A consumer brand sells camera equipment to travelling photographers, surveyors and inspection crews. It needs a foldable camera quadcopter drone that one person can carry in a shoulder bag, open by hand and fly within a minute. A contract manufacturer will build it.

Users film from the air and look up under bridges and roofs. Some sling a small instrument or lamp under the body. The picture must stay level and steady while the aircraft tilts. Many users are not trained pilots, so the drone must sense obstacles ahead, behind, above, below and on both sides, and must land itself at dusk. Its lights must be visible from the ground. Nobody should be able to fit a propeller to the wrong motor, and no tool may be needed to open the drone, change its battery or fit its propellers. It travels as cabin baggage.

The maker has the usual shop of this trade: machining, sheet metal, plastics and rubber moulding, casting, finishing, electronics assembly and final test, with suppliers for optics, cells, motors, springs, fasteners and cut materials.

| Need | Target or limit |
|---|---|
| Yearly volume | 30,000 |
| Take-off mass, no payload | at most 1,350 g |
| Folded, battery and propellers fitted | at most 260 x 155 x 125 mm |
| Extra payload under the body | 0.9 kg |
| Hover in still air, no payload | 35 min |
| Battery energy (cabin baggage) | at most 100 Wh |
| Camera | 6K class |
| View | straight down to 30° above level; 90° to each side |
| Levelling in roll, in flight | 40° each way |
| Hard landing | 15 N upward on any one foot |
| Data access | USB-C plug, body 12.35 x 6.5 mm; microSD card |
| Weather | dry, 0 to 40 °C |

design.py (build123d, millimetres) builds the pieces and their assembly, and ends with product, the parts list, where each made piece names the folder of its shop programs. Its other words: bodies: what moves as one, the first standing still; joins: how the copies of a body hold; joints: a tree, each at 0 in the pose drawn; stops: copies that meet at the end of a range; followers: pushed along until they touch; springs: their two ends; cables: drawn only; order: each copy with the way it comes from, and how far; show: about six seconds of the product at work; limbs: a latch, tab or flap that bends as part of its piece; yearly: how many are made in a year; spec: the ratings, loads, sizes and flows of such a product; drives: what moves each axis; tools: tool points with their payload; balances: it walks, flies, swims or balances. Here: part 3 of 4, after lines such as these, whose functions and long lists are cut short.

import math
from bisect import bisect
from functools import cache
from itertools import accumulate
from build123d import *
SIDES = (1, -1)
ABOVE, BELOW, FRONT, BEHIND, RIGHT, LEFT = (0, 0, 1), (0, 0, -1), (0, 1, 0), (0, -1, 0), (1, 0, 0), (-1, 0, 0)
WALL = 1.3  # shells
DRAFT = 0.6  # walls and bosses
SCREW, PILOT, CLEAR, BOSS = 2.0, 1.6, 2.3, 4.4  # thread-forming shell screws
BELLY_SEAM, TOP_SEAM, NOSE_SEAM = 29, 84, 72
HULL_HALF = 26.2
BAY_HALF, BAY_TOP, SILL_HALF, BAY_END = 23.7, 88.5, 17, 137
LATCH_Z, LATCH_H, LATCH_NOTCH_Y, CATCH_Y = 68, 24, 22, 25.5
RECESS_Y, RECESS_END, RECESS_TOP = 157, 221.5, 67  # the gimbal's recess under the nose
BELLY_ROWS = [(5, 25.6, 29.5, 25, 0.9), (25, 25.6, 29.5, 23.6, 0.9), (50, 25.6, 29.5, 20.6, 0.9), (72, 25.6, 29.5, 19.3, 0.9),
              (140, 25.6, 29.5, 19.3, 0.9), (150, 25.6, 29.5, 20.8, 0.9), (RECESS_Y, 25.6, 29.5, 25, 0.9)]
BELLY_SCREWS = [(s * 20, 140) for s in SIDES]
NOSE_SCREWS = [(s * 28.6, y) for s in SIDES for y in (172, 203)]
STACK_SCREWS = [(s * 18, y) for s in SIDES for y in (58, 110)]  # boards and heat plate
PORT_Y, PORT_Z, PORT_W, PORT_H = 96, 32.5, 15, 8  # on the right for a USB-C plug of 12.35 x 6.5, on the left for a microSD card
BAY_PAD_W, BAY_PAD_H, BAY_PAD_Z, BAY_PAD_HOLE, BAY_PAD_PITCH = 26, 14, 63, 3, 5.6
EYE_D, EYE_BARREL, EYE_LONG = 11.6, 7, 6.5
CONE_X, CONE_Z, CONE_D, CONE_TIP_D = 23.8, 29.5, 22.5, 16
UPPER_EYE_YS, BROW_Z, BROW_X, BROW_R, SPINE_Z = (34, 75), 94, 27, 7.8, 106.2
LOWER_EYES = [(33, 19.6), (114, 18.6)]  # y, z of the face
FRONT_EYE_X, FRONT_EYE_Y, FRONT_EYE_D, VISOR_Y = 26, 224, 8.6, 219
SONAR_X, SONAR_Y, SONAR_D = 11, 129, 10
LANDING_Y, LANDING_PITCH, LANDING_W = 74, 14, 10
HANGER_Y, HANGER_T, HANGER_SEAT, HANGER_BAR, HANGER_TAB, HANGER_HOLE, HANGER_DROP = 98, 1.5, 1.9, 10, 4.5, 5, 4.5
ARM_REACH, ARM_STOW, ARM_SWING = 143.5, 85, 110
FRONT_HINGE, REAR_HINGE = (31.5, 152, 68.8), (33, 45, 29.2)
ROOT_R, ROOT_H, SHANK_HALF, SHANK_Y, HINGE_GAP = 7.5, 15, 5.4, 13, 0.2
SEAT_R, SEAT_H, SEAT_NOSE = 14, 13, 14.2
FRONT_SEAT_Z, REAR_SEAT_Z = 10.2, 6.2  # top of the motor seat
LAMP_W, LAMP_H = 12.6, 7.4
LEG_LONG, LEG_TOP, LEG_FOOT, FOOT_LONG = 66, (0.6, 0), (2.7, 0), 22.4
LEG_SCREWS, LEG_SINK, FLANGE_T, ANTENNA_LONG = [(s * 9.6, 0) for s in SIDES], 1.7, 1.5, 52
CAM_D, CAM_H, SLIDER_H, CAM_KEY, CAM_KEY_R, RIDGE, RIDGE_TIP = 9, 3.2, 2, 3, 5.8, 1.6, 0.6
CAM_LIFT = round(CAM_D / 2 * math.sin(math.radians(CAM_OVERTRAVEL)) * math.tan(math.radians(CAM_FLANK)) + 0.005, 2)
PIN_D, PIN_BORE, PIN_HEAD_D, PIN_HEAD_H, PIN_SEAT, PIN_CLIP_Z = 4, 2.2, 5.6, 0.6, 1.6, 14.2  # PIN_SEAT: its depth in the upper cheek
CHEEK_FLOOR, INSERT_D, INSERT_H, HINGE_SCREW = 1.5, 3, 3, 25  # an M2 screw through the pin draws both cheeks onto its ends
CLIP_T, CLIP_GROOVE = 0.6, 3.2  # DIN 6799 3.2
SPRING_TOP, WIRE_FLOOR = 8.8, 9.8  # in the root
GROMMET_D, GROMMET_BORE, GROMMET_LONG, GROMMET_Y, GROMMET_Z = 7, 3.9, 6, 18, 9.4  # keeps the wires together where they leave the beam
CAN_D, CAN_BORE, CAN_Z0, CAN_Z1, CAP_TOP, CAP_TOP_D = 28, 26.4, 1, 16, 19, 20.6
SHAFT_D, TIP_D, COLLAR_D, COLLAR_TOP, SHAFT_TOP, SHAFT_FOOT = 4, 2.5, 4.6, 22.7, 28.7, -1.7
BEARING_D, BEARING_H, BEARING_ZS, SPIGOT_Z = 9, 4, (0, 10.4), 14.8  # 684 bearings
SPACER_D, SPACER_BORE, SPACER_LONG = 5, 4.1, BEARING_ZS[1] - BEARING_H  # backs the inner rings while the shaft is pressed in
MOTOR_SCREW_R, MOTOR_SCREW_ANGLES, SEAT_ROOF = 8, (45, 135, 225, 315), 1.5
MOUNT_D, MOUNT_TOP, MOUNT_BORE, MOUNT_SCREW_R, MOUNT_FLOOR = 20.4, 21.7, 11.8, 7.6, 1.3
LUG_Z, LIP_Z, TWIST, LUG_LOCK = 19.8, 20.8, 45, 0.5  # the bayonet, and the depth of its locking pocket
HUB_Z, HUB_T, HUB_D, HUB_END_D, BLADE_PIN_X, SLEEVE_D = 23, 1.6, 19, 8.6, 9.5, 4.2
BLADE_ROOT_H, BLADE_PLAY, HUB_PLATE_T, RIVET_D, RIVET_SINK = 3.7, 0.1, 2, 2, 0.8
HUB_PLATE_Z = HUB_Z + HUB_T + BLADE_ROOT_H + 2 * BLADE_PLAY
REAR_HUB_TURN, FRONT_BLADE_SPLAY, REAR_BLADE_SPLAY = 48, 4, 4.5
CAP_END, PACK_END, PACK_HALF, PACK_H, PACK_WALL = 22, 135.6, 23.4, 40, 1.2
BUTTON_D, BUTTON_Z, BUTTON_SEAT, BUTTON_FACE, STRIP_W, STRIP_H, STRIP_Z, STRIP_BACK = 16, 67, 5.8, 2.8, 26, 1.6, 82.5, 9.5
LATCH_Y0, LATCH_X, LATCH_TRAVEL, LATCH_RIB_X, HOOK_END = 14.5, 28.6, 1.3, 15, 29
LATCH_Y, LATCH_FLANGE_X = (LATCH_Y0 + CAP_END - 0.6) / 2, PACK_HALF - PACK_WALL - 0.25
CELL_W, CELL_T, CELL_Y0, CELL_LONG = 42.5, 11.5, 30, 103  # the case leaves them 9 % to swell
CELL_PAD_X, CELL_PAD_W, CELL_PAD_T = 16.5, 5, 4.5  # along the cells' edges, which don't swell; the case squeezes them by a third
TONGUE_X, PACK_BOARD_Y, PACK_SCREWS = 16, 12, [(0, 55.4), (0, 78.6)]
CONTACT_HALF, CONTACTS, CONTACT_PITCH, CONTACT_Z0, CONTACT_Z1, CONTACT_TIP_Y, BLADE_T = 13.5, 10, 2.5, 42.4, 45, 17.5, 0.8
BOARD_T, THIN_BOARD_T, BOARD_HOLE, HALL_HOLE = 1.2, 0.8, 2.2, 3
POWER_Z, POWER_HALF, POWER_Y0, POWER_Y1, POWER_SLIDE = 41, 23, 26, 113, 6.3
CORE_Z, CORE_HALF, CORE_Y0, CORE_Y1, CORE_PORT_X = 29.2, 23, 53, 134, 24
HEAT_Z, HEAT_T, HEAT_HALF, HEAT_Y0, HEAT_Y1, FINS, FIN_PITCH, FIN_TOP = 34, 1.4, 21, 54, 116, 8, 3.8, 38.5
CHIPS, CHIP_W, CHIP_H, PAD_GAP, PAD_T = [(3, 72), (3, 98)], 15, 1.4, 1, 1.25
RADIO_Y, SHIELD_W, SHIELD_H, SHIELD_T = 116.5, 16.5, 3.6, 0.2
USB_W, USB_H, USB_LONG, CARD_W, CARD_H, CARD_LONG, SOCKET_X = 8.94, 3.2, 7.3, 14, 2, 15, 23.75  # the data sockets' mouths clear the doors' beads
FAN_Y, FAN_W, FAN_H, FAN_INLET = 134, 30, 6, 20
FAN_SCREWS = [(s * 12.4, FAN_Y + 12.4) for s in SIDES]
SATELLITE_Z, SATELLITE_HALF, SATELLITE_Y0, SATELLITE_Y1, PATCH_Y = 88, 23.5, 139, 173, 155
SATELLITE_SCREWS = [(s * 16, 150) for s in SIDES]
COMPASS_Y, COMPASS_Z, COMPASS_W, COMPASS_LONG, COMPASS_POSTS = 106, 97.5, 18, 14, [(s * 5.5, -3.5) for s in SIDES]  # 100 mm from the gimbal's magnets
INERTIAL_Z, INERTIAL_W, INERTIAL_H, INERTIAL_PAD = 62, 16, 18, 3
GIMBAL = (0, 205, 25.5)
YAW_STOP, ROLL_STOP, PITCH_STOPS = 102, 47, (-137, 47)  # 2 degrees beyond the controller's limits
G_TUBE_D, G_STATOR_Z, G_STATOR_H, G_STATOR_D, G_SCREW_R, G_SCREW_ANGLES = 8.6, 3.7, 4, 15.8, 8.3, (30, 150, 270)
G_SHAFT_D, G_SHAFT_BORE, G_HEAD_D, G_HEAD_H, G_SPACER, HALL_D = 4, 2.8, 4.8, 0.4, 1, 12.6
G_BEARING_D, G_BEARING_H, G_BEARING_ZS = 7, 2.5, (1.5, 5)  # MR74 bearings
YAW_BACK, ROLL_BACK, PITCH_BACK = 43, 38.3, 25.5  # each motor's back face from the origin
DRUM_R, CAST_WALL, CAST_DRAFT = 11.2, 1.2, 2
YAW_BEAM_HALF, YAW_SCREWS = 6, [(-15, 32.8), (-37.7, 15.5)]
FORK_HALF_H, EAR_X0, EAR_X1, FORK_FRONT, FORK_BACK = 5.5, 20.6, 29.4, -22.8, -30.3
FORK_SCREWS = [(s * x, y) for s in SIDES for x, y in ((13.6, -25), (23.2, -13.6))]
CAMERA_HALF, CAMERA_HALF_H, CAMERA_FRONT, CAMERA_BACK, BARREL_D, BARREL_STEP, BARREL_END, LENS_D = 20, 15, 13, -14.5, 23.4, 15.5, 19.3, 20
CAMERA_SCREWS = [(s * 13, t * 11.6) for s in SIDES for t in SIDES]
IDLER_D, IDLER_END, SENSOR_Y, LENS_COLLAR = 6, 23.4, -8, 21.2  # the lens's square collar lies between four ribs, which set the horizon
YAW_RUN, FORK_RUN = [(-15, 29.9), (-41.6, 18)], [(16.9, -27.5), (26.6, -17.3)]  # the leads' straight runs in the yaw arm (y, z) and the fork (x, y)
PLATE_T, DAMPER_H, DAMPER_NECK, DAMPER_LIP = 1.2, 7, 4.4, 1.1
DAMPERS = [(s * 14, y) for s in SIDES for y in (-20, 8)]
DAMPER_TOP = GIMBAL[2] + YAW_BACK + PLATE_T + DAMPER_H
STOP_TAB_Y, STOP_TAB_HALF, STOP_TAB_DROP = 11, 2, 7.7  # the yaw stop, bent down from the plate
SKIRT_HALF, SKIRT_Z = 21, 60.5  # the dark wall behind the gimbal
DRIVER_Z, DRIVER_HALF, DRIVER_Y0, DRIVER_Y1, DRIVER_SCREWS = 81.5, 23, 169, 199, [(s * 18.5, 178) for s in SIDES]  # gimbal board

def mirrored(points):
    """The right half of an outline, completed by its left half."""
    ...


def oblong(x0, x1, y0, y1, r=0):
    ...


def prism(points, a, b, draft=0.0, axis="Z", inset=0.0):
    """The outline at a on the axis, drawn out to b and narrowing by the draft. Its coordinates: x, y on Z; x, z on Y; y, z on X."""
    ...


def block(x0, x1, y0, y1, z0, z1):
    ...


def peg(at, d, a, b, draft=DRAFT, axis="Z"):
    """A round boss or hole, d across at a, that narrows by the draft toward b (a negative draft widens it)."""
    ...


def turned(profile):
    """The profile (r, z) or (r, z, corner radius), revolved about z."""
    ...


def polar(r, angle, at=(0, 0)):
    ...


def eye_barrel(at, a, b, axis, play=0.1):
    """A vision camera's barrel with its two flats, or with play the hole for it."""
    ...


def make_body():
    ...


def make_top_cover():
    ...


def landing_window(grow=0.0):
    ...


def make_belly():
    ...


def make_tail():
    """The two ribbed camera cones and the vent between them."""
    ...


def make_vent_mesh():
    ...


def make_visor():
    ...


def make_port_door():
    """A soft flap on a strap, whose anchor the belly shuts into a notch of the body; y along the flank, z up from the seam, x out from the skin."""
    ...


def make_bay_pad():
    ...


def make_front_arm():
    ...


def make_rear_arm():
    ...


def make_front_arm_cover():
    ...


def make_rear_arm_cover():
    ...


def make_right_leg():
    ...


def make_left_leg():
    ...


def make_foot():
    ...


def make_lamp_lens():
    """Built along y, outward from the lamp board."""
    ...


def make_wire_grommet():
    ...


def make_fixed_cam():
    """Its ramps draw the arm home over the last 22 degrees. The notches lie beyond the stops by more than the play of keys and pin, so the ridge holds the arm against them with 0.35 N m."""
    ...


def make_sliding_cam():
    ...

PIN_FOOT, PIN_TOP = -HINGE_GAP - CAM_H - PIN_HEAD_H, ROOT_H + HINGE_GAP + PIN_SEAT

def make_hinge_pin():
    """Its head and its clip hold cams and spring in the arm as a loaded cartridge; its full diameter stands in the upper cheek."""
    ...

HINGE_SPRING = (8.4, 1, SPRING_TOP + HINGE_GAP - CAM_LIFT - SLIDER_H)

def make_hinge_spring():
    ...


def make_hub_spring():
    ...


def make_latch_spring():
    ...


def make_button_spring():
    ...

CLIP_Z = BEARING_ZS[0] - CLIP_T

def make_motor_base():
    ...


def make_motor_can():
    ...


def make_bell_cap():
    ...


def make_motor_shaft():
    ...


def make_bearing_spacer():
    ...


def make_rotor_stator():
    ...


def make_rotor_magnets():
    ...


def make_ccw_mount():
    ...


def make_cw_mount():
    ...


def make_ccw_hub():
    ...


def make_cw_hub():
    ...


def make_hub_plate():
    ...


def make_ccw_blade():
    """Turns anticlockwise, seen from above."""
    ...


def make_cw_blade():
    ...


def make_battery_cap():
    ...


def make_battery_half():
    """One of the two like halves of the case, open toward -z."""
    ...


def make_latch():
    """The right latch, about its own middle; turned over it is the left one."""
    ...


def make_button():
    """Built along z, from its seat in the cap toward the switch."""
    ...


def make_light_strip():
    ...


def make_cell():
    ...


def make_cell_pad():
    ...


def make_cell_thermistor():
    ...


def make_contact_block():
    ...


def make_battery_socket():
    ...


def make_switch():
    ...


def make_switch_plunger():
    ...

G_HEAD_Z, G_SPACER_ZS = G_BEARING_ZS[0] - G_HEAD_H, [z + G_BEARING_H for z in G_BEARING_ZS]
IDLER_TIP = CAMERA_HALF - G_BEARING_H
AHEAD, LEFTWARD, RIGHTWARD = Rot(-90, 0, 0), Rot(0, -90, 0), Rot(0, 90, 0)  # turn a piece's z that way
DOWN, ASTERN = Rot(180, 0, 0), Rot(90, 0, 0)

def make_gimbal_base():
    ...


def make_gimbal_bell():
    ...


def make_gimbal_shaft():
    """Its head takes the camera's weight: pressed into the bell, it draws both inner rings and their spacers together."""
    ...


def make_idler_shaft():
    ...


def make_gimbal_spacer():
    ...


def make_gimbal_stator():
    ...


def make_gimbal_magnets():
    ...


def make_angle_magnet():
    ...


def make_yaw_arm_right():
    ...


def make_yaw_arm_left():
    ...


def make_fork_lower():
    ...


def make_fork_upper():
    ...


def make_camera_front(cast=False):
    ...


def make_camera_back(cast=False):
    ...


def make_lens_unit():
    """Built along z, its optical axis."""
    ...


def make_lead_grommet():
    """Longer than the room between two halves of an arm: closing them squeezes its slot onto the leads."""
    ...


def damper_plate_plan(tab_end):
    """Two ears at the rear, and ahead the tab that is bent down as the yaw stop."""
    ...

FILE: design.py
DAMPER_PLATE_HOLES = [((0, 0), HALL_D + 0.2), *((at, DAMPER_NECK) for at in DAMPERS), ((0, -7), 3), ((0, -15), 6)]


@cache
def make_damper_plate():
    with BuildPart() as plate:
        add(prism(damper_plate_plan(STOP_TAB_Y), 0, PLATE_T))
        inner, outer = STOP_TAB_Y + PLATE_T, STOP_TAB_Y + 2 * PLATE_T
        add(prism([(STOP_TAB_Y - 1, 0), (inner, 0, PLATE_T), (inner, -STOP_TAB_DROP), (outer, -STOP_TAB_DROP), (outer, PLATE_T, 2 * PLATE_T), (STOP_TAB_Y - 1, PLATE_T)],
                  -STOP_TAB_HALF, STOP_TAB_HALF, axis="X"))
        add([peg(at, d, 0, PLATE_T, 0) for at, d in DAMPER_PLATE_HOLES], mode=Mode.SUBTRACT)
        add([peg(polar(G_SCREW_R, -a), 1.8, 0, PLATE_T, 0) for a in G_SCREW_ANGLES], mode=Mode.SUBTRACT)
    return plate.part


@cache
def make_damper():
    """A hollow ball with a groove at each end, about its middle. At 30 Shore A the gimbal hangs at 40 Hz, well under the rotors' 100."""
    r, z = DAMPER_NECK / 2, DAMPER_H / 2
    upper = [(r + 1.5, 0, 3), (r + 0.7, z), (r, z), (r, z + PLATE_T), (r + DAMPER_LIP, z + PLATE_T), (r - 0.4, z + PLATE_T + 1.8), (1, z + PLATE_T + 1.8)]
    with BuildPart() as damper:
        add(turned([*((x, -h) for x, h in upper[:0:-1]), *upper]))
    return damper.part


SKIRT = [(NOSE_SCREWS[0][1] - 3.4, PLATE_T), (RECESS_Y + 0.8, SKIRT_Z - DAMPER_TOP)]  # its back, in y and z


@cache
def make_gimbal_frame():
    """Built at its place in the nose, with z = 0 at its underside. A driver reaches the yaw motor's screws through its window."""
    x, (y0, y1), gy = NOSE_SCREWS[0][0], (at[1] for at in NOSE_SCREWS[:2]), GIMBAL[1]
    with BuildPart() as frame:
        add(prism(mirrored([(x + 3.2, y0 - 3.4, 3), (x + 3.2, y1 + 3.4, 3), (21, y1 + 4.5, 2), (18.5, gy + DAMPERS[1][1] + 5.3, 3)]), 0, PLATE_T))
        add(prism([*SKIRT, *((y + 1.4, z) for y, z in SKIRT[::-1])], -SKIRT_HALF, SKIRT_HALF, axis="X"))
        add([peg(at, BOSS, DRIVER_Z - DAMPER_TOP, 0, -DRAFT) for at in DRIVER_SCREWS])
        add([*(peg(at, CLEAR, 0, PLATE_T, 0) for at in NOSE_SCREWS), *(peg(at, PILOT, 0, 6, 0) for at in DRIVER_SCREWS),
             *(peg((dx, gy + dy), DAMPER_NECK, 0, PLATE_T, 0) for dx, dy in DAMPERS), prism(oblong(-9.5, 9.5, gy - 14, gy + 10.8, 3), 0, PLATE_T)], mode=Mode.SUBTRACT)
    return frame.part


# ---------------------------------------------------------------- boards, cooling, sensors and standard parts

# Each board's outline, in its own x and y
POWER_PLAN = oblong(-POWER_HALF, POWER_HALF, POWER_Y0, POWER_Y1, 2)
CORE_PLAN = mirrored([(CORE_HALF, CORE_Y0, 2), (CORE_HALF, PORT_Y - 11, 1), (CORE_PORT_X, PORT_Y - 9, 1), (CORE_PORT_X, PORT_Y + 9, 1), (CORE_HALF, PORT_Y + 11, 1), (CORE_HALF, CORE_Y1, 2)])
SATELLITE_PLAN = oblong(-SATELLITE_HALF, SATELLITE_HALF, SATELLITE_Y0, SATELLITE_Y1, 1.5)
DRIVER_PLAN = oblong(-DRIVER_HALF, DRIVER_HALF, DRIVER_Y0, DRIVER_Y1, 2)
PACK_PLAN = oblong(-13, 13, CONTACT_Z0 - 0.4, BAY_TOP - 2.5, 1.5)
INERTIAL_PLAN = oblong(-INERTIAL_W / 2, INERTIAL_W / 2, -INERTIAL_H / 2, INERTIAL_H / 2, 1.5)
CAMERA_PLAN = oblong(-10.4, 10.4, -12, 12, 1.5)
LAMP_PLAN = oblong(1.1 - LAMP_W / 2, LAMP_W / 2 - 1.1, 0.05 - LAMP_H / 2, LAMP_H / 2 - 0.05, 1.3)  # it lies on the lens's long rims and clears the gate
COMPASS_PLAN = oblong(-COMPASS_W / 2, COMPASS_W / 2, -COMPASS_LONG / 2, COMPASS_LONG / 2, 1.5)


def bare_board(plan, thick, holes=()):
    with BuildPart() as board:
        add(prism(plan, 0, thick))
        if holes:
            with Locations(*holes):
                Hole(BOARD_HOLE / 2)
    return board.part


def make_power_board():
    return bare_board(POWER_PLAN, BOARD_T, STACK_SCREWS)


def make_core_board():
    return bare_board(CORE_PLAN, BOARD_T, STACK_SCREWS)


def make_satellite_board():
    return bare_board(SATELLITE_PLAN, BOARD_T, SATELLITE_SCREWS)


def make_compass_board():
    return bare_board(COMPASS_PLAN, THIN_BOARD_T, COMPASS_POSTS)


def make_gimbal_board():
    return bare_board(DRIVER_PLAN, BOARD_T, DRIVER_SCREWS)


def make_battery_board():
    return bare_board(PACK_PLAN, BOARD_T, PACK_SCREWS)


def make_inertial_board():
    return bare_board(INERTIAL_PLAN, THIN_BOARD_T)


def make_camera_board():
    return bare_board(CAMERA_PLAN, THIN_BOARD_T)


def make_lamp_board():
    return bare_board(LAMP_PLAN, THIN_BOARD_T)


def make_hall_board():
    with BuildPart() as board:
        with BuildSketch():
            Circle(HALL_D / 2)
            Circle(HALL_HOLE / 2, mode=Mode.SUBTRACT)
        extrude(amount=THIN_BOARD_T)
    return board.part


@cache
def make_heat_plate(drilled=True):
    """Fins above, pedestals for the two processors below, and a tray ahead for the fan."""
    top, core_top, tray = HEAT_Z + HEAT_T, CORE_Z + BOARD_T, FAN_W / 2 + 0.5
    with BuildPart() as plate:
        add(prism(mirrored([(HEAT_HALF, HEAT_Y0, 3), (HEAT_HALF, HEAT_Y1, 3), (tray, HEAT_Y1 + 4, 2), (tray, FAN_Y + tray, 3)]), HEAT_Z, top, CAST_DRAFT))
        xs = [(k - (FINS - 1) / 2) * FIN_PITCH for k in range(FINS)]
        add([prism(oblong(x - 0.8, x + 0.8, HEAT_Y0 + 1, HEAT_Y1, 0.7), top, FIN_TOP, 3) for x in xs])
        add([peg(at, 5.2, z0, z1, CAST_DRAFT) for at in STACK_SCREWS for z0, z1 in ((top, POWER_Z), (HEAT_Z, core_top))])
        add([prism(oblong(x - CHIP_W / 2, x + CHIP_W / 2, y - CHIP_W / 2, y + CHIP_W / 2, 1.5), HEAT_Z, core_top + CHIP_H + PAD_GAP, 5) for x, y in CHIPS])
        add([peg(at, 4, HEAT_Z, HEAT_Z - 1.5, 5) for at in FAN_SCREWS])
        add(peg((0, FAN_Y), FAN_INLET, HEAT_Z, top, -3), mode=Mode.SUBTRACT)
        if drilled:
            add([*(peg(at, CLEAR, CORE_Z, POWER_Z, 0) for at in STACK_SCREWS), *(peg(at, 1.6, CORE_Z, top, 0) for at in FAN_SCREWS)], mode=Mode.SUBTRACT)  # fan: M1.6
    return plate.part


def slab(wide, long, high, r=0):
    with BuildPart() as part:
        add(prism(oblong(-wide / 2, wide / 2, -long / 2, long / 2, r), 0, high))
    return part.part


def make_processor():
    return slab(CHIP_W, CHIP_W, CHIP_H)


def make_radio_shield():
    with BuildPart() as can:
        add(slab(SHIELD_W, SHIELD_W, SHIELD_H, 0.5))
        add(slab(SHIELD_W - 2 * SHIELD_T, SHIELD_W - 2 * SHIELD_T, SHIELD_H - SHIELD_T, 0.3), mode=Mode.SUBTRACT)
    return can.part


def make_usb_socket():
    """Both data sockets lie on the core board; each is built with its mouth at x = 0, open toward +x."""
    mouth, middle = oblong(-USB_W / 2, USB_W / 2, 0, USB_H, 1.5), USB_H / 2
    with BuildPart() as socket:
        add(prism(mouth, -USB_LONG, 0, axis="X"))
        add(prism(mouth, 1 - USB_LONG, 1, axis="X", inset=0.3), mode=Mode.SUBTRACT)
        add(block(0.5 - USB_LONG, -0.6, -3.3, 3.3, middle - 0.35, middle + 0.35))
    return socket.part


def make_card_socket():
    with BuildPart() as socket:
        add(block(-CARD_LONG, 0, -CARD_W / 2, CARD_W / 2, 0, CARD_H))
        add(block(1.5 - CARD_LONG, 1, -5.6, 5.6, 0.5, CARD_H - 0.4), mode=Mode.SUBTRACT)
    return socket.part


THERMAL_PAD_PLAN = oblong(0.5 - CHIP_W / 2, CHIP_W / 2 - 0.5, 0.5 - CHIP_W / 2, CHIP_W / 2 - 0.5, 1)


def make_thermal_pad():
    return bare_board(THERMAL_PAD_PLAN, PAD_T)


def make_inertial_pad():
    return bare_board(INERTIAL_PLAN, INERTIAL_PAD)


def make_patch_antenna():
    return slab(25, 25, 4, 3)


@cache
def make_fan():
    """A blower that draws from below and blows toward -y."""
    with BuildPart() as fan:
        add(slab(FAN_W, FAN_W, FAN_H, 2.5))
        add([peg((0, 0), FAN_W - 3, 0.6, FAN_H - 0.6, 0), peg((0, 0), FAN_INLET, 0, 1, 0), block(-12, 12, -FAN_W, -4, 0.6, FAN_H - 0.6)], mode=Mode.SUBTRACT)
        add([peg((0, 0), 12, 1, FAN_H - 0.5, 0), *(Rot(0, 0, a) * block(5, 12.4, 1.5, 2, 1.2, FAN_H - 1.2) for a in range(0, 360, 24))])
        add([peg((x, y - FAN_Y), 1.8, 0, FAN_H, 0) for x, y in FAN_SCREWS], mode=Mode.SUBTRACT)
    return fan.part


def vision_camera(d):
    """It looks along +z; its window's face is at z = 0."""
    with BuildPart() as camera:
        add(turned([(0, -1.2), (d / 2, -1.2), (d / 2, 0), (2.6, 0), (1.8, -0.6), (1.2, -0.6), (0.7, -0.25), (0, -0.2)]))
        add(eye_barrel((0, 0), -EYE_LONG, -1.2, "Z", 0))
    return camera.part


def make_vision_camera():
    return vision_camera(EYE_D)


def make_front_vision_camera():
    return vision_camera(FRONT_EYE_D)


def make_sonar():
    with BuildPart() as sonar:
        add(turned([(0, 0.8), (SONAR_D / 2 - 0.8, 0.8), (SONAR_D / 2 - 0.8, 0), (SONAR_D / 2, 0), (SONAR_D / 2, 6.5), (0, 6.5)]))
    return sonar.part


def make_landing_lamp():
    """Two reflector cups that shine toward -z."""
    with BuildPart() as lamp:
        add([prism(landing_window(-0.03), -0.5, WALL + 0.1), prism(landing_window(1), WALL + 0.1, 4)])
        add([peg((0, LANDING_Y + s * LANDING_PITCH / 2), 8, -0.5, 2.3, 40) for s in SIDES], mode=Mode.SUBTRACT)
    return lamp.part

def make_load_eye():
    """A flat plate: its bar lies on the belly's floor, and its tab hangs out through a slot."""
    floor, y0, y1 = BELLY_ROWS[3][3], HANGER_Y - HANGER_T / 2, HANGER_Y + HANGER_T / 2
    seat_z = floor + HANGER_SEAT
    plan = mirrored([(HANGER_TAB, floor - HANGER_DROP - HANGER_TAB, 4), (HANGER_TAB, seat_z), (HANGER_BAR, seat_z), (HANGER_BAR, seat_z + 3, 1)])
    with BuildPart() as plate:
        add(prism(plan, y0, y1, axis="Y"))
        add(peg((0, floor - HANGER_DROP), HANGER_HOLE, y0 - 1, y1 + 1, 0, "Y"), mode=Mode.SUBTRACT)
    return plate.part


def make_antenna():
    with BuildPart() as antenna:
        add(peg((0, 0), 4.9, 0, ANTENNA_LONG, 0))
    return antenna.part


@cache
def screw(d, long, tapping=False):
    """A cross-recessed pan head screw: ISO 7045, or thread-forming."""
    head, high, point, tip = (0.95 * d, 0.83 * d, 0.8 * d, 0.1 * d) if tapping else (d, 0.8 * d, 0.12 * d, 0.38 * d)
    with BuildPart() as part:
        add(turned([(0, -long), (tip, -long), (d / 2, point - long), (d / 2, 0), (head, 0), (head, 0.5 * high, 0.3 * d), (0.62 * head, high), (0, high)]))
        with BuildSketch(Plane.XY.offset(high)):
            Rectangle(d, 0.22 * d)
            Rectangle(0.22 * d, d)
        extrude(amount=-0.5 * high, mode=Mode.SUBTRACT)
    return part.part


@cache
def cap_screw(d, long):
    """A socket cap screw, ISO 4762."""
    head = 0.95 * d
    with BuildPart() as part:
        add(turned([(0, -long), (0.38 * d, -long), (d / 2, 0.12 * d - long), (d / 2, 0), (head, 0), (head, 0.9 * d), (head - 0.075 * d, d), (0, d)]))
        with BuildSketch(Plane.XY.offset(d)):
            RegularPolygon(0.375 * d, 6, major_radius=False)
        extrude(amount=-0.55 * d, mode=Mode.SUBTRACT)
    return part.part


@cache
def ring(bore, d, high):
    with BuildPart() as part:
        add(turned([(bore / 2, 0, 0.2), (d / 2, 0), (d / 2, high), (bore / 2, high, 0.2)]))
    return part.part


@cache
def insert(thread_d, d, high):
    with BuildPart() as part:
        add(turned(oblong(thread_d / 2, d / 2, -high, 0)))
    return part.part


def outer_ring(bore, d, high):
    """A ball bearing's outer ring, with its shields set back."""
    lip = (bore + d) / 4 + 0.15
    with BuildPart() as part:
        add(turned([(lip, 0), (d / 2, 0, 0.2), (d / 2, high, 0.2), (lip, high), (lip, high - 0.3), (bore / 2 + 0.03, high - 0.3), (bore / 2 + 0.03, 0.3), (lip, 0.3)]))
    return part.part


def make_clip():
    with BuildPart() as clip:
        with BuildSketch():
            Circle(3.5)
            Circle(CLIP_GROOVE / 2, mode=Mode.SUBTRACT)
            Polygon((0, -1.35), (4, -1.6), (4, 1.6), (0, 1.35), align=None, mode=Mode.SUBTRACT)
        extrude(amount=CLIP_T)
    return clip.part


RIVET_GRIP = HUB_PLATE_Z + HUB_PLATE_T - HUB_Z - 2 * RIVET_SINK + 0.1


def make_rivet():
    r, h = RIVET_D / 2, 1.2
    with BuildPart() as rivet:
        add(turned([(0, h), (0.7 * r, h - 0.1), (1.4 * r, h - 0.6), (1.75 * r, 0), (r, 0), (r, -RIVET_GRIP), (1.75 * r, -RIVET_GRIP), (1.4 * r, 0.6 - RIVET_GRIP - h), (0.7 * r, 0.1 - RIVET_GRIP - h), (0, -RIVET_GRIP - h)]))
    return rivet.part


# ---------------------------------------------------------------- places

# Each arm: name, hinge of its right-hand twin, side, sense (1 front, -1 rear), top of its motor seat
ARMS = [("front right", FRONT_HINGE, 1, 1, FRONT_SEAT_Z), ("front left", FRONT_HINGE, -1, 1, FRONT_SEAT_Z),
        ("rear right", REAR_HINGE, 1, -1, REAR_SEAT_Z), ("rear left", REAR_HINGE, -1, -1, REAR_SEAT_Z)]
HANDS = [side * sense for _, _, side, sense, _ in ARMS]  # 1: the arm unfolds, and its rotor turns, anticlockwise
ROOTS = [Pos(side * x, y, z) * Rot(0, 0, -side * (90 + sense * ARM_STOW)) for _, (x, y, z), side, sense, _ in ARMS]
CAM_SEATS = [root * Pos(0, 0, -HINGE_GAP) * Rot(0, 0, hand * ARM_SWING / 2) for root, hand in zip(ROOTS, HANDS)]
SEATS = [root * Pos(0, ARM_REACH, arm[4]) for root, arm in zip(ROOTS, ARMS)]
LEGS = [seat * Pos(0, 0, -SEAT_H) for seat in SEATS]
LAMPS = [seat * Pos(0, SEAT_NOSE - 1.7, -SEAT_H / 2) for seat in SEATS]
ROTOR_TURNS = [90, -90, REAR_HUB_TURN - 90, 90 - REAR_HUB_TURN]
ROTORS = [Pos(seat.position) * Rot(0, 0, turn) for seat, turn in zip(SEATS, ROTOR_TURNS)]
BLADE_STOWS = [FRONT_BLADE_SPLAY, -FRONT_BLADE_SPLAY, 180 + REAR_BLADE_SPLAY, 180 - REAR_BLADE_SPLAY]
BLADES = [[Pos((rotor * Pos(0, s * BLADE_PIN_X, HUB_Z + HUB_T + BLADE_PLAY)).position) * Rot(0, 0, stow) for s in SIDES] for rotor, stow in zip(ROTORS, BLADE_STOWS)]
CAMERA = Pos(*GIMBAL)
G_MOTORS = [CAMERA * Pos(0, 0, YAW_BACK) * DOWN, CAMERA * Pos(0, -ROLL_BACK, 0) * AHEAD, CAMERA * Pos(-PITCH_BACK, 0, 0) * RIGHTWARD]
IDLER = CAMERA * RIGHTWARD * Pos(0, 0, IDLER_TIP)
LEAD_RUNS = [([Vector(0, y, z) for y, z in YAW_RUN], (1, 0, 0)), *(([Vector(s * x, y, 0) for x, y in FORK_RUN], (0, 0, 1)) for s in SIDES)]
LEAD_GRIPS = [CAMERA * Plane((a + b) / 2, x_dir=across, z_dir=b - a).location for (a, b), across in LEAD_RUNS]
EYES = [*(Pos(s * CONE_X, 1.4, CONE_Z) * ASTERN for s in SIDES), *(Pos(0, y, z) * DOWN for y, z in LOWER_EYES), *(Pos(0, y, SPINE_Z) for y in UPPER_EYE_YS),
        *(Pos(s * BROW_X, y, BROW_Z) * Rot(0, 90 * s, 0) * Rot(0, 0, 90) for s in SIDES for y in UPPER_EYE_YS)]
DOORS = [Pos(s * (HULL_HALF - 0.5), PORT_Y, BELLY_SEAM) * Rot(0, 0, 90 - 90 * s) for s in SIDES]
PACK = [Pos(0, 0, LATCH_Z), Pos(0, 0, LATCH_Z) * Rot(0, 180, 0)]
PACK_BOARD = Pos(0, PACK_BOARD_Y + BOARD_T, 0) * ASTERN
PACK_FLOOR = LATCH_Z - PACK_H / 2 + PACK_WALL
INERTIAL = Pos(0, BAY_END + 1.75, INERTIAL_Z) * AHEAD
BAY_PAD = Pos(0, BAY_END + 0.4, TOP_SEAM + 1) * Rot(90 - DRAFT, 0, 0) * Pos(0, BAY_PAD_Z - TOP_SEAM - 1)
BELLY_FLOOR = BELLY_ROWS[3][3]
CORE_TOP, POWER_TOP = CORE_Z + BOARD_T, POWER_Z + BOARD_T


if __name__ == "__main__":
    base, can, bell_cap, shaft, stator, magnets, clip = (make_motor_base(), make_motor_can(), make_bell_cap(), make_motor_shaft(), make_rotor_stator(),
                                                         make_rotor_magnets(), make_clip())
    hinge_spring, hub_spring, latch_spring, rivet = make_hinge_spring(), make_hub_spring(), make_latch_spring(), make_rivet()
    eye, front_eye, sonar, antenna, lamp_board, cell = make_vision_camera(), make_front_vision_camera(), make_sonar(), make_antenna(), make_lamp_board(), make_cell()
    g_stator, g_magnets, angle_magnet, hall_board = make_gimbal_stator(), make_gimbal_magnets(), make_angle_magnet(), make_hall_board()
    processor, thermal_pad, grommet, lead_grommet = make_processor(), make_thermal_pad(), make_wire_grommet(), make_lead_grommet()
    outer, inner = outer_ring(5.6, BEARING_D, BEARING_H), ring(SHAFT_D, 5.6, BEARING_H)
    g_outer, g_inner = outer_ring(SPACER_D, G_BEARING_D, G_BEARING_H), ring(G_SHAFT_D, SPACER_D, G_BEARING_H)
    bearing_spacer, g_spacer, cell_pad = make_bearing_spacer(), make_gimbal_spacer(), make_cell_pad()
    g_bearings = [*(motor * Pos(0, 0, z) for motor in G_MOTORS for z in G_BEARING_ZS), IDLER]

    assembly = Compound(children=[
        Location() * make_body(),  # Body-1
        Location() * make_top_cover(),  # Top cover-1
        Location() * make_belly(),  # Belly-1
        Location() * make_tail(),  # Tail-1
        Location() * make_visor(),  # Visor-1
        Location() * make_vent_mesh(),  # Vent mesh-1
        BAY_PAD * make_bay_pad(),  # Bay pad-1
        *[place * make_port_door() for place in DOORS],  # Port door
        *[root * make_front_arm() for root in ROOTS[:2]],  # Front arm
        *[root * make_rear_arm() for root in ROOTS[2:]],  # Rear arm
        *[root * make_front_arm_cover() for root in ROOTS[:2]],  # Front arm cover
        *[root * make_rear_arm_cover() for root in ROOTS[2:]],  # Rear arm cover
        *[root * Pos(0, GROMMET_Y, GROMMET_Z) * AHEAD * grommet for root in ROOTS],  # Wire grommet
        LEGS[0] * make_right_leg(),  # Right leg-1
        LEGS[1] * make_left_leg(),  # Left leg-1
        *[place * make_foot() for place in LEGS[2:]],  # Foot
        *[place * Pos(*at, LEG_SINK) * DOWN * screw(SCREW, 6, True) for place in LEGS for at in LEG_SCREWS],  # Leg screw
        *[place * Pos(s * LEG_FOOT[0], LEG_FOOT[1], 1.8 - LEG_LONG) * antenna for place, s in zip(LEGS, SIDES)],  # Antenna
        *[place * make_lamp_lens() for place in LAMPS],  # Lamp lens
        *[place * Pos(0, -THIN_BOARD_T, 0) * AHEAD * lamp_board for place in LAMPS],  # Lamp board
        *[place * make_fixed_cam() for place in CAM_SEATS],  # Fixed cam
        *[root * Pos(0, 0, CAM_LIFT - HINGE_GAP) * make_sliding_cam() for root in ROOTS],  # Sliding cam
        *[root * Pos(0, 0, CAM_LIFT - HINGE_GAP + SLIDER_H) * hinge_spring for root in ROOTS],  # Hinge spring
        *[root * make_hinge_pin() for root in ROOTS],  # Hinge pin
        *[root * Pos(0, 0, PIN_CLIP_Z) * Rot(0, 0, 90) * clip for root in ROOTS],  # Hinge clip
        *[root * Pos(0, 0, PIN_TOP) * DOWN * insert(2, INSERT_D, INSERT_H) for root in ROOTS],  # Hinge insert
        *[root * Pos(0, 0, PIN_FOOT - CHEEK_FLOOR) * DOWN * cap_screw(2, HINGE_SCREW) for root in ROOTS],  # Hinge screw
        *[seat * base for seat in SEATS],  # Motor base
        *[seat * stator for seat in SEATS],  # Rotor stator
        *[seat * Pos(0, 0, z) * outer for seat in SEATS for z in BEARING_ZS],  # Rotor bearing
        *[seat * Pos(0, 0, z) * inner for seat in SEATS for z in BEARING_ZS],  # Rotor bearing ring
        *[seat * Pos(0, 0, BEARING_H) * bearing_spacer for seat in SEATS],  # Bearing spacer
        *[seat * Pos(*polar(MOTOR_SCREW_R, a), -SEAT_ROOF) * DOWN * screw(2, 4) for seat in SEATS for a in MOTOR_SCREW_ANGLES],  # Motor screw
        *[rotor * can for rotor in ROTORS],  # Motor can
        *[rotor * magnets for rotor in ROTORS],  # Rotor magnets
        *[rotor * bell_cap for rotor in ROTORS],  # Bell cap
        *[rotor * shaft for rotor in ROTORS],  # Motor shaft
        *[rotor * Pos(0, 0, CLIP_Z) * clip for rotor in ROTORS],  # Shaft clip
        *[rotor * make_ccw_mount() for rotor, hand in zip(ROTORS, HANDS) if hand > 0],  # CCW mount
        *[rotor * make_cw_mount() for rotor, hand in zip(ROTORS, HANDS) if hand < 0],  # CW mount
        *[rotor * Pos(0, s * MOUNT_SCREW_R, CAP_TOP + MOUNT_FLOOR) * screw(1.6, 4) for rotor in ROTORS for s in SIDES],  # Mount screw
        *[rotor * Pos(0, 0, CAP_TOP) * hub_spring for rotor in ROTORS],  # Hub spring
        *[rotor * make_ccw_hub() for rotor, hand in zip(ROTORS, HANDS) if hand > 0],  # CCW hub
        *[rotor * make_cw_hub() for rotor, hand in zip(ROTORS, HANDS) if hand < 0],  # CW hub
        *[rotor * Pos(0, 0, HUB_PLATE_Z) * make_hub_plate() for rotor in ROTORS],  # Hub plate
        *[rotor * Pos(0, s * BLADE_PIN_X, HUB_PLATE_Z + HUB_PLATE_T - RIVET_SINK) * rivet for rotor in ROTORS for s in SIDES],  # Blade rivet
        *[place * make_ccw_blade() for places, hand in zip(BLADES, HANDS) if hand > 0 for place in places],  # CCW blade
        *[place * make_cw_blade() for places, hand in zip(BLADES, HANDS) if hand < 0 for place in places],  # CW blade
        *[place * make_battery_half() for place in PACK],  # Battery half
        Location() * make_battery_cap(),  # Battery cap-1
        *[place * make_latch() for place in PACK],  # Latch
        *[place * Pos(LATCH_RIB_X, LATCH_Y, 0) * RIGHTWARD * latch_spring for place in PACK],  # Latch spring
        Pos(0, BUTTON_SEAT, BUTTON_Z) * AHEAD * make_button(),  # Button-1
        Pos(0, BUTTON_FACE + WALL, BUTTON_Z) * AHEAD * make_button_spring(),  # Button spring-1
        Pos(0, PACK_BOARD_Y, BUTTON_Z) * ASTERN * make_switch(),  # Switch-1
        Pos(0, PACK_BOARD_Y, BUTTON_Z) * ASTERN * make_switch_plunger(),  # Switch plunger-1
        Location() * make_light_strip(),  # Light strip-1
        PACK_BOARD * make_battery_board(),  # Battery board-1
        *[Pos(x, PACK_BOARD_Y + BOARD_T, z) * AHEAD * screw(SCREW, 6, True) for x, z in PACK_SCREWS],  # Battery screw
        Location() * make_battery_socket(),  # Battery socket-1
        *[Pos(0, CELL_Y0, PACK_FLOOR + k * CELL_T) * cell for k in range(3)],  # Cell
        *[Pos(s * CELL_PAD_X, CELL_Y0 + CELL_LONG / 2, PACK_FLOOR + 3 * CELL_T) * cell_pad for s in SIDES],  # Cell pad
        Pos(0, CELL_Y0, PACK_FLOOR + 1.5 * CELL_T) * ASTERN * make_cell_thermistor(),  # Cell thermistor-1
        Pos(0, 0, POWER_Z) * make_power_board(),  # Power board-1
        Location() * make_contact_block(),  # Contact block-1
        Location() * make_heat_plate(),  # Heat plate-1
        Pos(0, FAN_Y, HEAT_Z + HEAT_T) * make_fan(),  # Fan-1
        *[Pos(*at, HEAT_Z + HEAT_T + FAN_H) * screw(1.6, 8) for at in FAN_SCREWS],  # Fan screw
        Pos(0, 0, CORE_Z) * make_core_board(),  # Core board-1
        *[Pos(*at, CORE_TOP) * processor for at in CHIPS],  # Processor
        Pos(0, RADIO_Y, CORE_Z) * DOWN * make_radio_shield(),  # Radio shield-1
        Pos(SOCKET_X, PORT_Y, CORE_TOP) * make_usb_socket(),  # USB socket-1
        Pos(-SOCKET_X, PORT_Y, CORE_TOP) * Rot(0, 0, 180) * make_card_socket(),  # Card socket-1
        *[Pos(*at, CORE_TOP + CHIP_H + PAD_GAP - PAD_T) * thermal_pad for at in CHIPS],  # Thermal pad
        *[Pos(*at, CORE_Z) * DOWN * screw(SCREW, 18, True) for at in STACK_SCREWS],  # Stack screw
        INERTIAL * make_inertial_pad(),  # Inertial pad-1
        INERTIAL * Pos(0, 0, INERTIAL_PAD) * make_inertial_board(),  # Inertial board-1
        Pos(0, 0, SATELLITE_Z) * make_satellite_board(),  # Satellite board-1
        Pos(0, PATCH_Y, SATELLITE_Z + BOARD_T) * make_patch_antenna(),  # Patch antenna-1
        *[Pos(*at, SATELLITE_Z) * DOWN * screw(SCREW, 6, True) for at in SATELLITE_SCREWS],  # Satellite screw
        Pos(0, COMPASS_Y, COMPASS_Z) * make_compass_board(),  # Compass board-1
        *[place * eye for place in EYES],  # Vision camera
        *[Pos(s * FRONT_EYE_X, FRONT_EYE_Y, NOSE_SEAM) * AHEAD * front_eye for s in SIDES],  # Front vision camera
        *[Pos(s * SONAR_X, SONAR_Y, BELLY_FLOOR) * sonar for s in SIDES],  # Sonar
        Pos(0, 0, BELLY_FLOOR) * make_landing_lamp(),  # Landing lamp-1
        Location() * make_load_eye(),  # Load eye-1
        *[Pos(*at, BELLY_SEAM - 1.5) * DOWN * screw(SCREW, 6, True) for at in BELLY_SCREWS],  # Belly screw
        *[Pos(*at, DAMPER_TOP - 1.5) * DOWN * screw(SCREW, 7, True) for at in NOSE_SCREWS],  # Nose screw
        Pos(0, 0, DAMPER_TOP) * make_gimbal_frame(),  # Gimbal frame-1
        Pos(0, 0, DRIVER_Z) * make_gimbal_board(),  # Gimbal board-1
        *[Pos(*at, DRIVER_Z + BOARD_T) * screw(SCREW, 6, True) for at in DRIVER_SCREWS],  # Gimbal board screw
        *[Pos(x, GIMBAL[1] + y, DAMPER_TOP - DAMPER_H / 2) * make_damper() for x, y in DAMPERS],  # Damper
        CAMERA * Pos(0, 0, YAW_BACK) * make_damper_plate(),  # Damper plate-1
        *[G_MOTORS[0] * Pos(*polar(G_SCREW_R, a), -PLATE_T) * DOWN * screw(1.6, 4) for a in G_SCREW_ANGLES],  # Yaw motor screw
        *[motor * make_gimbal_base() for motor in G_MOTORS],  # Gimbal base
        *[motor * g_stator for motor in G_MOTORS],  # Gimbal stator
        *[motor * make_gimbal_bell() for motor in G_MOTORS],  # Gimbal bell
        *[motor * g_magnets for motor in G_MOTORS],  # Gimbal magnets
        *[motor * make_gimbal_shaft() for motor in G_MOTORS],  # Gimbal shaft
        *[motor * angle_magnet for motor in G_MOTORS],  # Angle magnet
        *[motor * DOWN * hall_board for motor in G_MOTORS],  # Hall board
        *[place * g_outer for place in g_bearings],  # Gimbal bearing
        *[place * g_inner for place in g_bearings],  # Gimbal bearing ring
        *[motor * Pos(0, 0, z) * g_spacer for motor in G_MOTORS for z in G_SPACER_ZS],  # Gimbal spacer
        CAMERA * make_yaw_arm_right(),  # Right yaw arm-1
        CAMERA * make_yaw_arm_left(),  # Left yaw arm-1
        *[CAMERA * Pos(YAW_BEAM_HALF, *at) * RIGHTWARD * screw(1.6, 10) for at in YAW_SCREWS],  # Yaw arm screw
        CAMERA * make_fork_upper(),  # Upper fork-1
        CAMERA * make_fork_lower(),  # Lower fork-1
        *[CAMERA * Pos(*at, -FORK_HALF_H) * DOWN * screw(1.6, 10) for at in FORK_SCREWS],  # Fork screw
        CAMERA * RIGHTWARD * make_idler_shaft(),  # Idler shaft-1
        *[place * lead_grommet for place in LEAD_GRIPS],  # Lead grommet
        CAMERA * make_camera_front(),  # Camera front-1
        CAMERA * make_camera_back(),  # Camera back-1
        *[CAMERA * Pos(x, CAMERA_BACK, z) * ASTERN * screw(2, 20) for x, z in CAMERA_SCREWS],  # Camera screw
        CAMERA * AHEAD * make_lens_unit(),  # Lens unit-1
        CAMERA * Pos(0, SENSOR_Y, 0) * ASTERN * make_camera_board(),  # Camera board-1
    ])


# ---------------------------------------------------------------- product

GREY, DARK, GUN = "#a6aab0 plastic", "#2a2c2f plastic", "#34363a paint"
ROTOR_MOTOR = "frameless brushless motor 2309, 12 slots, 14 magnets, 900 rpm/V, 11.55 V 150 W"
GIMBAL_MOTOR = "frameless brushless gimbal motor 1604, 9 slots, 12 magnets, 20 ohm, 11.55 V 3 W"
GIMBAL_BEARING = "shielded ball bearing MR74ZZ, 4 x 7 x 2.5"


def made(name, material, finish, **more):
    return {name: {"folder": name.lower().replace(" ", "_"), "material": material, "finish": finish, **more}}


def bought(name, what, grams=None, material=None, finish=None, **more):
    given = {"grams": grams, "material": material, "finish": finish}
    return {name: {"bought": what, **{key: value for key, value in given.items() if value}, **more}}


def thread(male, d, pitch, a, b):
    return {"male": male, "d": d, "pitch": pitch, "from": list(a), "to": list(b)}


def each(name, count, k=0):
    """The names of the k-th set of so many copies."""
    return [f"{name}-{k * count + n + 1}" for n in range(count)]


def spot(place, *point):
    return [round(v, 2) for v in (place * Pos(*point or (0, 0, 0))).position]


def way(place, *direction):
    return [round(v, 4) for v in (place * Pos(*direction)).position - place.position]


def put(copies, way=None, travel=40, **more):
    return {"put": [copies] if isinstance(copies, str) else copies, **({"from": list(way), "travel": travel} if way else {}), **more}


def group(name, *steps):
    return {"group": name, "steps": list(steps)}


pieces = {
    **made("Body", "PC-ABS", GREY, inside="black plastic"), **made("Top cover", "PC-ABS", GREY), **made("Belly", "PC-ABS", GREY), **made("Tail", "PC-ABS", GREY),
    **made("Visor", "PC-ABS", "black plastic"), **made("Vent mesh", "fabric", "black"), **made("Port door", "TPU", GREY),
    **{k: v for name in ("Front arm", "Rear arm", "Front arm cover", "Rear arm cover", "Right leg", "Left leg", "Foot", "CCW mount", "CW mount", "CCW hub", "CW hub", "Hub plate",
                         "CCW blade", "CW blade", "Gimbal frame") for k, v in made(name, "PA6-GF30", DARK).items()},
    **made("Lamp lens", "PC", "#d9d6d2 plastic"), **made("Light strip", "PC", "#44464c plastic"),
    **made("Fixed cam", "sintered steel", "steel"), **made("Sliding cam", "sintered steel", "steel"),
    **{k: v for name in ("Hinge pin", "Bearing spacer", "Gimbal spacer") for k, v in made(name, "stainless steel 303", "stainless steel").items()},
    **{k: v for name in ("Hinge spring", "Latch spring", "Button spring") for k, v in made(name, "spring steel", "steel").items()},
    **made("Hub spring", "stainless steel 304", "stainless steel"), **made("Load eye", "stainless steel 304", "stainless steel"),
    **made("Motor base", "aluminium 6061-T6", "black anodised aluminium"), **made("Bell cap", "aluminium 6061-T6", "#f0303a anodised aluminium"),
    **made("Motor can", "mild steel S235", "black paint"), **made("Motor shaft", "stainless steel 420", "stainless steel"),
    **made("Battery half", "PC-ABS V0", GREY), **made("Battery cap", "PC-ABS V0", GREY), **made("Latch", "acetal (POM)", GREY), **made("Button", "PC-ABS V0", GREY),
    **{k: v for name in ("Cell", "Inertial", "Bay") for k, v in made(f"{name} pad", "foam", "black foam").items()}, **made("Thermal pad", "silicone", "#8fa3b8 rubber"),
    **made("Heat plate", "aluminium A380", "aluminium"), **made("Damper plate", "aluminium 5052-H32", "black anodised aluminium"), **made("Damper", "silicone", "black rubber"),
    **made("Wire grommet", "rubber", "black rubber"), **made("Lead grommet", "rubber", "black rubber"),
    **made("Gimbal base", "aluminium 6061-T6", "black anodised aluminium"), **made("Gimbal bell", "free-cutting steel 11SMnPb30", "blackened steel"),
    **made("Gimbal shaft", "stainless steel 303", "stainless steel"), **made("Idler shaft", "stainless steel 303", "stainless steel"),
    **{k: v for name in ("Right yaw arm", "Left yaw arm", "Upper fork", "Lower fork", "Camera front", "Camera back") for k, v in made(name, "aluminium A380", GUN).items()},
    **{k: v for name in ("Power", "Core", "Satellite", "Compass", "Gimbal", "Battery", "Inertial", "Camera", "Lamp", "Hall") for k, v in made(f"{name} board", "FR4", "green").items()},
    **bought("Rotor stator", ROTOR_MOTOR, 21, "copper", "copper"),
    **bought("Rotor magnets", ROTOR_MOTOR, 7, "steel", "nickel"),
    **bought("Gimbal stator", GIMBAL_MOTOR, 4, "copper", "copper"),
    **bought("Gimbal magnets", GIMBAL_MOTOR, 1.7, "steel", "nickel"),
    **bought("Angle magnet", "diametric bonded magnet ring 6 x 4 x 1, 0.68 T", 0.1, "steel", "black paint"),
    **bought("Rotor bearing", "BEARING 684"), **bought("Rotor bearing ring", "BEARING 684"),
    **bought("Gimbal bearing", GIMBAL_BEARING, 0.2, "steel", "steel"), **bought("Gimbal bearing ring", GIMBAL_BEARING, 0.1, "steel", "steel"),
    **bought("Shaft clip", "DIN6799 3.2"), **bought("Hinge clip", "DIN6799 3.2"), **bought("Hinge insert", "INSERT M2x3"), **bought("Blade rivet", f"RIVET 2x{RIVET_GRIP:g}"),
    **bought("Cell", "lithium polymer pouch cell 3.85 V 7100 mAh", 104, "aluminium", "aluminium"), **bought("Cell thermistor", "film NTC thermistor 10k with lead", 0.05, "PET", "#b9772b plastic"),
    **bought("Contact block", "blade battery connector, 10 pins, 2.5 mm pitch, 60 A", 3, "PA6", "black plastic"),
    **bought("Battery socket", "blade battery socket, 10 pins, 2.5 mm pitch, 60 A", 3, "PA6", "black plastic"),
    **bought("Switch", "tactile switch 6 x 6", 0.2, "PA6", "black plastic"), **bought("Switch plunger", "tactile switch 6 x 6", 0.02, "PA6", "black plastic"),
    **bought("Fan", "blower fan 30 x 30 x 6, 12 V 1 W", 6, "PBT-GF30", "black plastic"),
    **bought("Processor", "image and vision processor with stacked DRAM and flash, BGA 15 x 15, 3 W", 0.8, "PA6", "black plastic"),
    **bought("Patch antenna", "ceramic GNSS patch antenna 25 x 25 x 4", 9, "glass", "#d8c9a8 plastic"),
    **bought("Antenna", "sleeve dipole antenna 0.9, 2.4 and 5.8 GHz", 1.5, "brass", "brass"),
    **bought("Vision camera", "vision camera module with 11.6 mm window, 3.3 V", 1, "glass", "#16221f plastic"),
    **bought("Front vision camera", "vision camera module with 8.6 mm window, 3.3 V", 0.9, "glass", "#16221f plastic"),
    **bought("Radio shield", "shield can BMI-S-102, 16.5 x 16.5 x 3.6", 0.8, "mild steel S235", "tin"),
    **bought("USB socket", "USB-C receptacle, 16 pins, top mount", 0.7, "steel", "nickel"),
    **bought("Card socket", "microSD card socket, push-push", 0.7, "steel", "nickel"),
    **bought("Sonar", "ultrasonic transducer 40 kHz, 10 mm", 1, "aluminium", "black paint"),
    **bought("Landing lamp", "twin LED lamp module 12 V 1 W", 2, "PC", "chrome"),
    **bought("Lens unit", "camera module, 1 inch 20 MP sensor, f/2.8 to f/11 lens", 32, "glass", "#101214 plastic"),
    **bought("Motor screw", "ISO7045 M2x4"), **bought("Mount screw", "ISO7045 M1.6x4"), **bought("Yaw motor screw", "ISO7045 M1.6x4"), **bought("Fan screw", "ISO7045 M1.6x8"),
    **bought("Yaw arm screw", "ISO7045 M1.6x10"), **bought("Fork screw", "ISO7045 M1.6x10"), **bought("Camera screw", "ISO7045 M2x20"),
    **bought("Hinge screw", f"ISO4762 M2x{HINGE_SCREW}"),
    **{k: v for name, long in (("Leg", 6), ("Belly", 6), ("Nose", 7), ("Stack", 18), ("Battery", 6), ("Satellite", 6), ("Gimbal board", 6))
       for k, v in bought(f"{name} screw", f"TAPPING 2x{long}").items()},
}
bodies = {"frame": ["Body-1"]}
joins, joints, stops, followers, springs, drives, arm_steps, last_steps, unfold, fling, spin = [], [], [], [], [], [], [], [], {}, {}, {}

for k, (name, hinge, side, sense, seat_z) in enumerate(ARMS):
    n, hand, root, rotor = k + 1, HANDS[k], ROOTS[k], ROTORS[k]
    end, twin, turning = ("Front" if sense > 0 else "Rear"), k % 2 + 1, ("CCW" if hand > 0 else "CW")
    shell, lid, catch, boss = f"{end} arm-{twin}", f"{end} arm cover-{twin}", f"{turning} mount-{k // 2 + 1}", f"{turning} hub-{k // 2 + 1}"
    stand, aerial = ("Right leg-1", "Left leg-1", "Foot-1", "Foot-2")[k], ([f"Antenna-{n}"] if sense > 0 else [])
    blades, outers, inners = each(f"{turning} blade", 2, k // 2), each("Rotor bearing", 2, k), each("Rotor bearing ring", 2, k)
    upper_cheek = "Top cover-1" if sense > 0 else "Body-1"
    bodies[f"{name} arm"] = [shell, lid, stand, *aerial, *outers, *each("Leg screw", 2, k), *each("Motor screw", 4, k),
                             *(f"{piece}-{n}" for piece in ("Lamp lens", "Lamp board", "Motor base", "Rotor stator", "Hinge spring", "Wire grommet"))]
    bodies[f"{name} cam"] = [f"Sliding cam-{n}"]
    bodies[f"{name} rotor"] = [catch, boss, *inners, *each("Mount screw", 2, k), *each("Blade rivet", 2, k),
                               *(f"{piece}-{n}" for piece in ("Motor can", "Rotor magnets", "Bell cap", "Motor shaft", "Bearing spacer", "Shaft clip", "Hub spring", "Hub plate"))]
    joins += [[lid, shell, "weld"], [f"Wire grommet-{n}", shell, "glue"], [f"Lamp lens-{n}", shell, "glue"], [f"Lamp board-{n}", f"Lamp lens-{n}", "glue"], *([copy, stand, "glue"] for copy in aerial),
              [f"Rotor stator-{n}", f"Motor base-{n}", "glue"], [f"Rotor magnets-{n}", f"Motor can-{n}", "glue"], [f"Bell cap-{n}", f"Motor can-{n}", "glue"],
              [f"Motor shaft-{n}", f"Bell cap-{n}", "press"], [f"Hub spring-{n}", boss, "press"], *([copy, f"Motor base-{n}", "glue"] for copy in outers),
              *([copy, f"Motor shaft-{n}", "press"] for copy in inners),  # the shaft is ground to k5 and drawn at its nominal size
              [f"Hinge insert-{n}", upper_cheek, "press"]]  # the insert is knurled and set in hot, and the cover is welded on an energy director
    joints += [{"name": f"{name} fold", "type": "hinge", "on": "frame", "moves": f"{name} arm", "at": spot(root), "axis": [0, 0, hand], "range": [0, ARM_SWING],
                "holds_by": [f"Sliding cam-{n}", f"Fixed cam-{n}"], **({"after": {f"{ARMS[k - 2][0]} fold": ARM_SWING}} if sense < 0 else {})},
               {"name": f"{name} detent", "type": "slide", "on": f"{name} arm", "moves": f"{name} cam", "at": spot(root), "axis": [0, 0, 1], "range": [-CAM_LIFT, RIDGE - CAM_LIFT + 0.05]},
               {"name": f"{name} rotor", "type": "hinge", "on": f"{name} arm", "moves": f"{name} rotor", "at": spot(rotor), "axis": [0, 0, hand],
                "after": {f"{arm[0]} fold": ARM_SWING for arm in ARMS}}]
    for s, blade, place, letter in zip(SIDES, blades, BLADES[k], "ab"):
        bodies[f"{name} blade {letter}"] = [blade]
        out = fling[f"{name} blade {letter}"] = (ROTOR_TURNS[k] + 90 - 90 * s - BLADE_STOWS[k] + 180) % 360 - 180  # where the spin throws it
        joints.append({"name": f"{name} blade {letter}", "type": "hinge", "on": f"{name} rotor", "moves": f"{name} blade {letter}", "at": spot(place), "axis": [0, 0, 1],
                       "range": sorted((0, out + math.copysign(90, out))), "holds_by": "load", "after": {f"{arm[0]} fold": ARM_SWING for arm in ARMS}})
    unfold[f"{name} fold"], spin[f"{name} rotor"] = ARM_SWING, 720
    stops += [{"joint": f"{name} fold", "at": at, "between": [shell, "Body-1"]} for at in (0, ARM_SWING)]
    followers.append({"joint": f"{name} detent", "between": [f"Sliding cam-{n}", f"Fixed cam-{n}"], "toward": -1})
    springs.append({"copy": f"Hinge spring-{n}", "from": [f"{name} cam", spot(root, 0, 0, SPRING_TOP - HINGE_SPRING[2])], "to": [f"{name} arm", spot(root, 0, 0, SPRING_TOP)]})
    drives.append({"joint": f"{name} rotor", "by": [f"Rotor stator-{n}", f"Rotor magnets-{n}"], "rated": 0.08, "peak": 0.13, "speed": 54000})
    # A propeller is held down on its spring while it turns, and the front ones go on last, with their arms spread
    propeller = [group(f"{name} propeller", put(boss), *(put(blade, ABOVE) for blade in blades[::sense]), put(f"Hub plate-{n}", ABOVE), put(each("Blade rivet", 2, k), ABOVE), put(f"Hub spring-{n}", BELOW)),
                 put(f"@{name} propeller", ABOVE, turn={"at": spot(rotor), "axis": [0, 0, hand], "angle": TWIST})]
    arm_steps.append(group(
        f"{name} arm", put(shell),
        group(f"{name} motor", put(f"Motor base-{n}"), put([outers[0], inners[0]], BELOW), put(f"Bearing spacer-{n}", ABOVE), put([outers[1], inners[1]], ABOVE), put(f"Rotor stator-{n}", ABOVE),
              group(f"{name} bell", put(f"Motor can-{n}"), put(f"Rotor magnets-{n}", ABOVE), put(f"Bell cap-{n}", ABOVE), put(f"Motor shaft-{n}", ABOVE),
                    put(catch, ABOVE), put(each("Mount screw", 2, k), ABOVE)),
              put(f"@{name} bell", ABOVE), put(f"Shaft clip-{n}", way(rotor, -1, 0, 0), 20)),
        put(f"@{name} motor", ABOVE), put(each("Motor screw", 4, k), BELOW),
        group(f"{name} lamp", put(f"Lamp lens-{n}"), put(f"Lamp board-{n}", way(root, 0, -1, 0), 10)), put(f"@{name} lamp", way(root, 0, 1, 0), 15),
        put(f"Wire grommet-{n}", BELOW), put(lid, BELOW),
        *([group(f"{name} leg", put(stand), put(aerial, ABOVE, 70)), put(f"@{name} leg", BELOW)] if aerial else [put(stand, BELOW)]), put(each("Leg screw", 2, k), BELOW, 70),
        put(f"Hinge spring-{n}", BELOW), put(f"Sliding cam-{n}", BELOW), put(f"Fixed cam-{n}", BELOW), put(f"Hinge pin-{n}", BELOW), put(f"Hinge clip-{n}", way(root, 0, -1, 0), 15),
        *(propeller if sense < 0 else [])))
    last_steps += propeller if sense > 0 else []

# Gimbal: each motor's base is on the link before, its bell on the link after
G_AXES = [("yaw", "frame", [0, 0, 1], [-YAW_STOP, YAW_STOP], 200), ("roll", "yaw arm", [0, 1, 0], [-ROLL_STOP, ROLL_STOP], 200), ("pitch", "fork", [1, 0, 0], list(PITCH_STOPS), 300)]

G_RATED, G_PEAK = 0.014, 0.021  # 0.036 N m an ampere, at 3 W and at the full supply
# Motors and idler are bedded in retaining compound, in seats that are 0.04 larger when the halves are screwed face to face
G_GRIPS = [("Damper plate-1",), ("Left yaw arm-1", "Right yaw arm-1"), ("Upper fork-1", "Lower fork-1"), ("Camera front-1", "Camera back-1")]
stops += [*({"joint": "yaw", "at": s * YAW_STOP, "between": [half, "Damper plate-1"]} for s, half in zip(SIDES, G_GRIPS[1][::-1])),
          *({"joint": "roll", "at": s * ROLL_STOP, "between": ["Upper fork-1", half]} for s, half in zip(SIDES, G_GRIPS[1])),
          *({"joint": "pitch", "at": at, "between": ["Camera back-1", half]} for at, half in zip(PITCH_STOPS, G_GRIPS[2][::-1]))]
bodies["yaw arm"] = [*G_GRIPS[1], *each("Yaw arm screw", 2), "Lead grommet-1"]
bodies["fork"] = [*G_GRIPS[2], *each("Fork screw", 4), "Idler shaft-1", "Gimbal bearing ring-7", "Lead grommet-2", "Lead grommet-3"]
bodies["camera"] = [*G_GRIPS[3], *each("Camera screw", 4), "Lens unit-1", "Camera board-1", "Gimbal bearing-7"]
g_motor_steps = []
for k, ((name, before, axis, limits, speed), after) in enumerate(zip(G_AXES, ("yaw arm", "fork", "camera"))):
    n, outers, inners, spacers = k + 1, each("Gimbal bearing", 2, k), each("Gimbal bearing ring", 2, k), each("Gimbal spacer", 2, k)
    front, back = way(G_MOTORS[k], 0, 0, 1), way(G_MOTORS[k], 0, 0, -1)
    bodies[before] += [*outers, *(f"{piece}-{n}" for piece in ("Gimbal base", "Gimbal stator", "Hall board"))]
    bodies[after] += [*inners, *spacers, *(f"{piece}-{n}" for piece in ("Gimbal bell", "Gimbal magnets", "Gimbal shaft", "Angle magnet"))]
    joins += [[f"Gimbal stator-{n}", f"Gimbal base-{n}", "glue"], [f"Hall board-{n}", f"Gimbal base-{n}", "glue"], [f"Gimbal magnets-{n}", f"Gimbal bell-{n}", "glue"],
              [f"Gimbal shaft-{n}", f"Gimbal bell-{n}", "press"], [f"Angle magnet-{n}", f"Gimbal shaft-{n}", "glue"], *([copy, f"Gimbal base-{n}", "glue"] for copy in outers),
              *([half, f"Gimbal bell-{n}", "glue"] for half in G_GRIPS[n]), *([half, f"Gimbal base-{n}", "glue"] for half in G_GRIPS[k] if k)]
    joints.append({"name": name, "type": "hinge", "on": before, "moves": after, "at": list(GIMBAL), "axis": axis, "range": limits, "after": unfold})
    drives.append({"joint": name, "by": [f"Gimbal stator-{n}", f"Gimbal magnets-{n}"], "rated": G_RATED, "peak": G_PEAK, "speed": speed})
    g_motor_steps.append(group(
        f"{name} motor", put(f"Gimbal base-{n}"), put([outers[0], inners[0]], back), put(f"Gimbal shaft-{n}", back), put(spacers[0], front),
        put([outers[1], inners[1]], front), put(spacers[1], front), put(f"Gimbal stator-{n}", front),
        group(f"{name} bell", put(f"Gimbal bell-{n}"), put(f"Gimbal magnets-{n}", back)), put(f"@{name} bell", front),
        put(f"Angle magnet-{n}", back), put(f"Hall board-{n}", back)))

bodies["battery"] = [*each("Battery half", 2), "Battery cap-1", *each("Latch spring", 2), "Button spring-1", "Switch-1", "Light strip-1", "Battery board-1", *each("Battery screw", 2),
                     "Battery socket-1", *each("Cell", 3), *each("Cell pad", 2), "Cell thermistor-1"]
bodies["button"], bodies["switch"] = ["Button-1"], ["Switch plunger-1"]
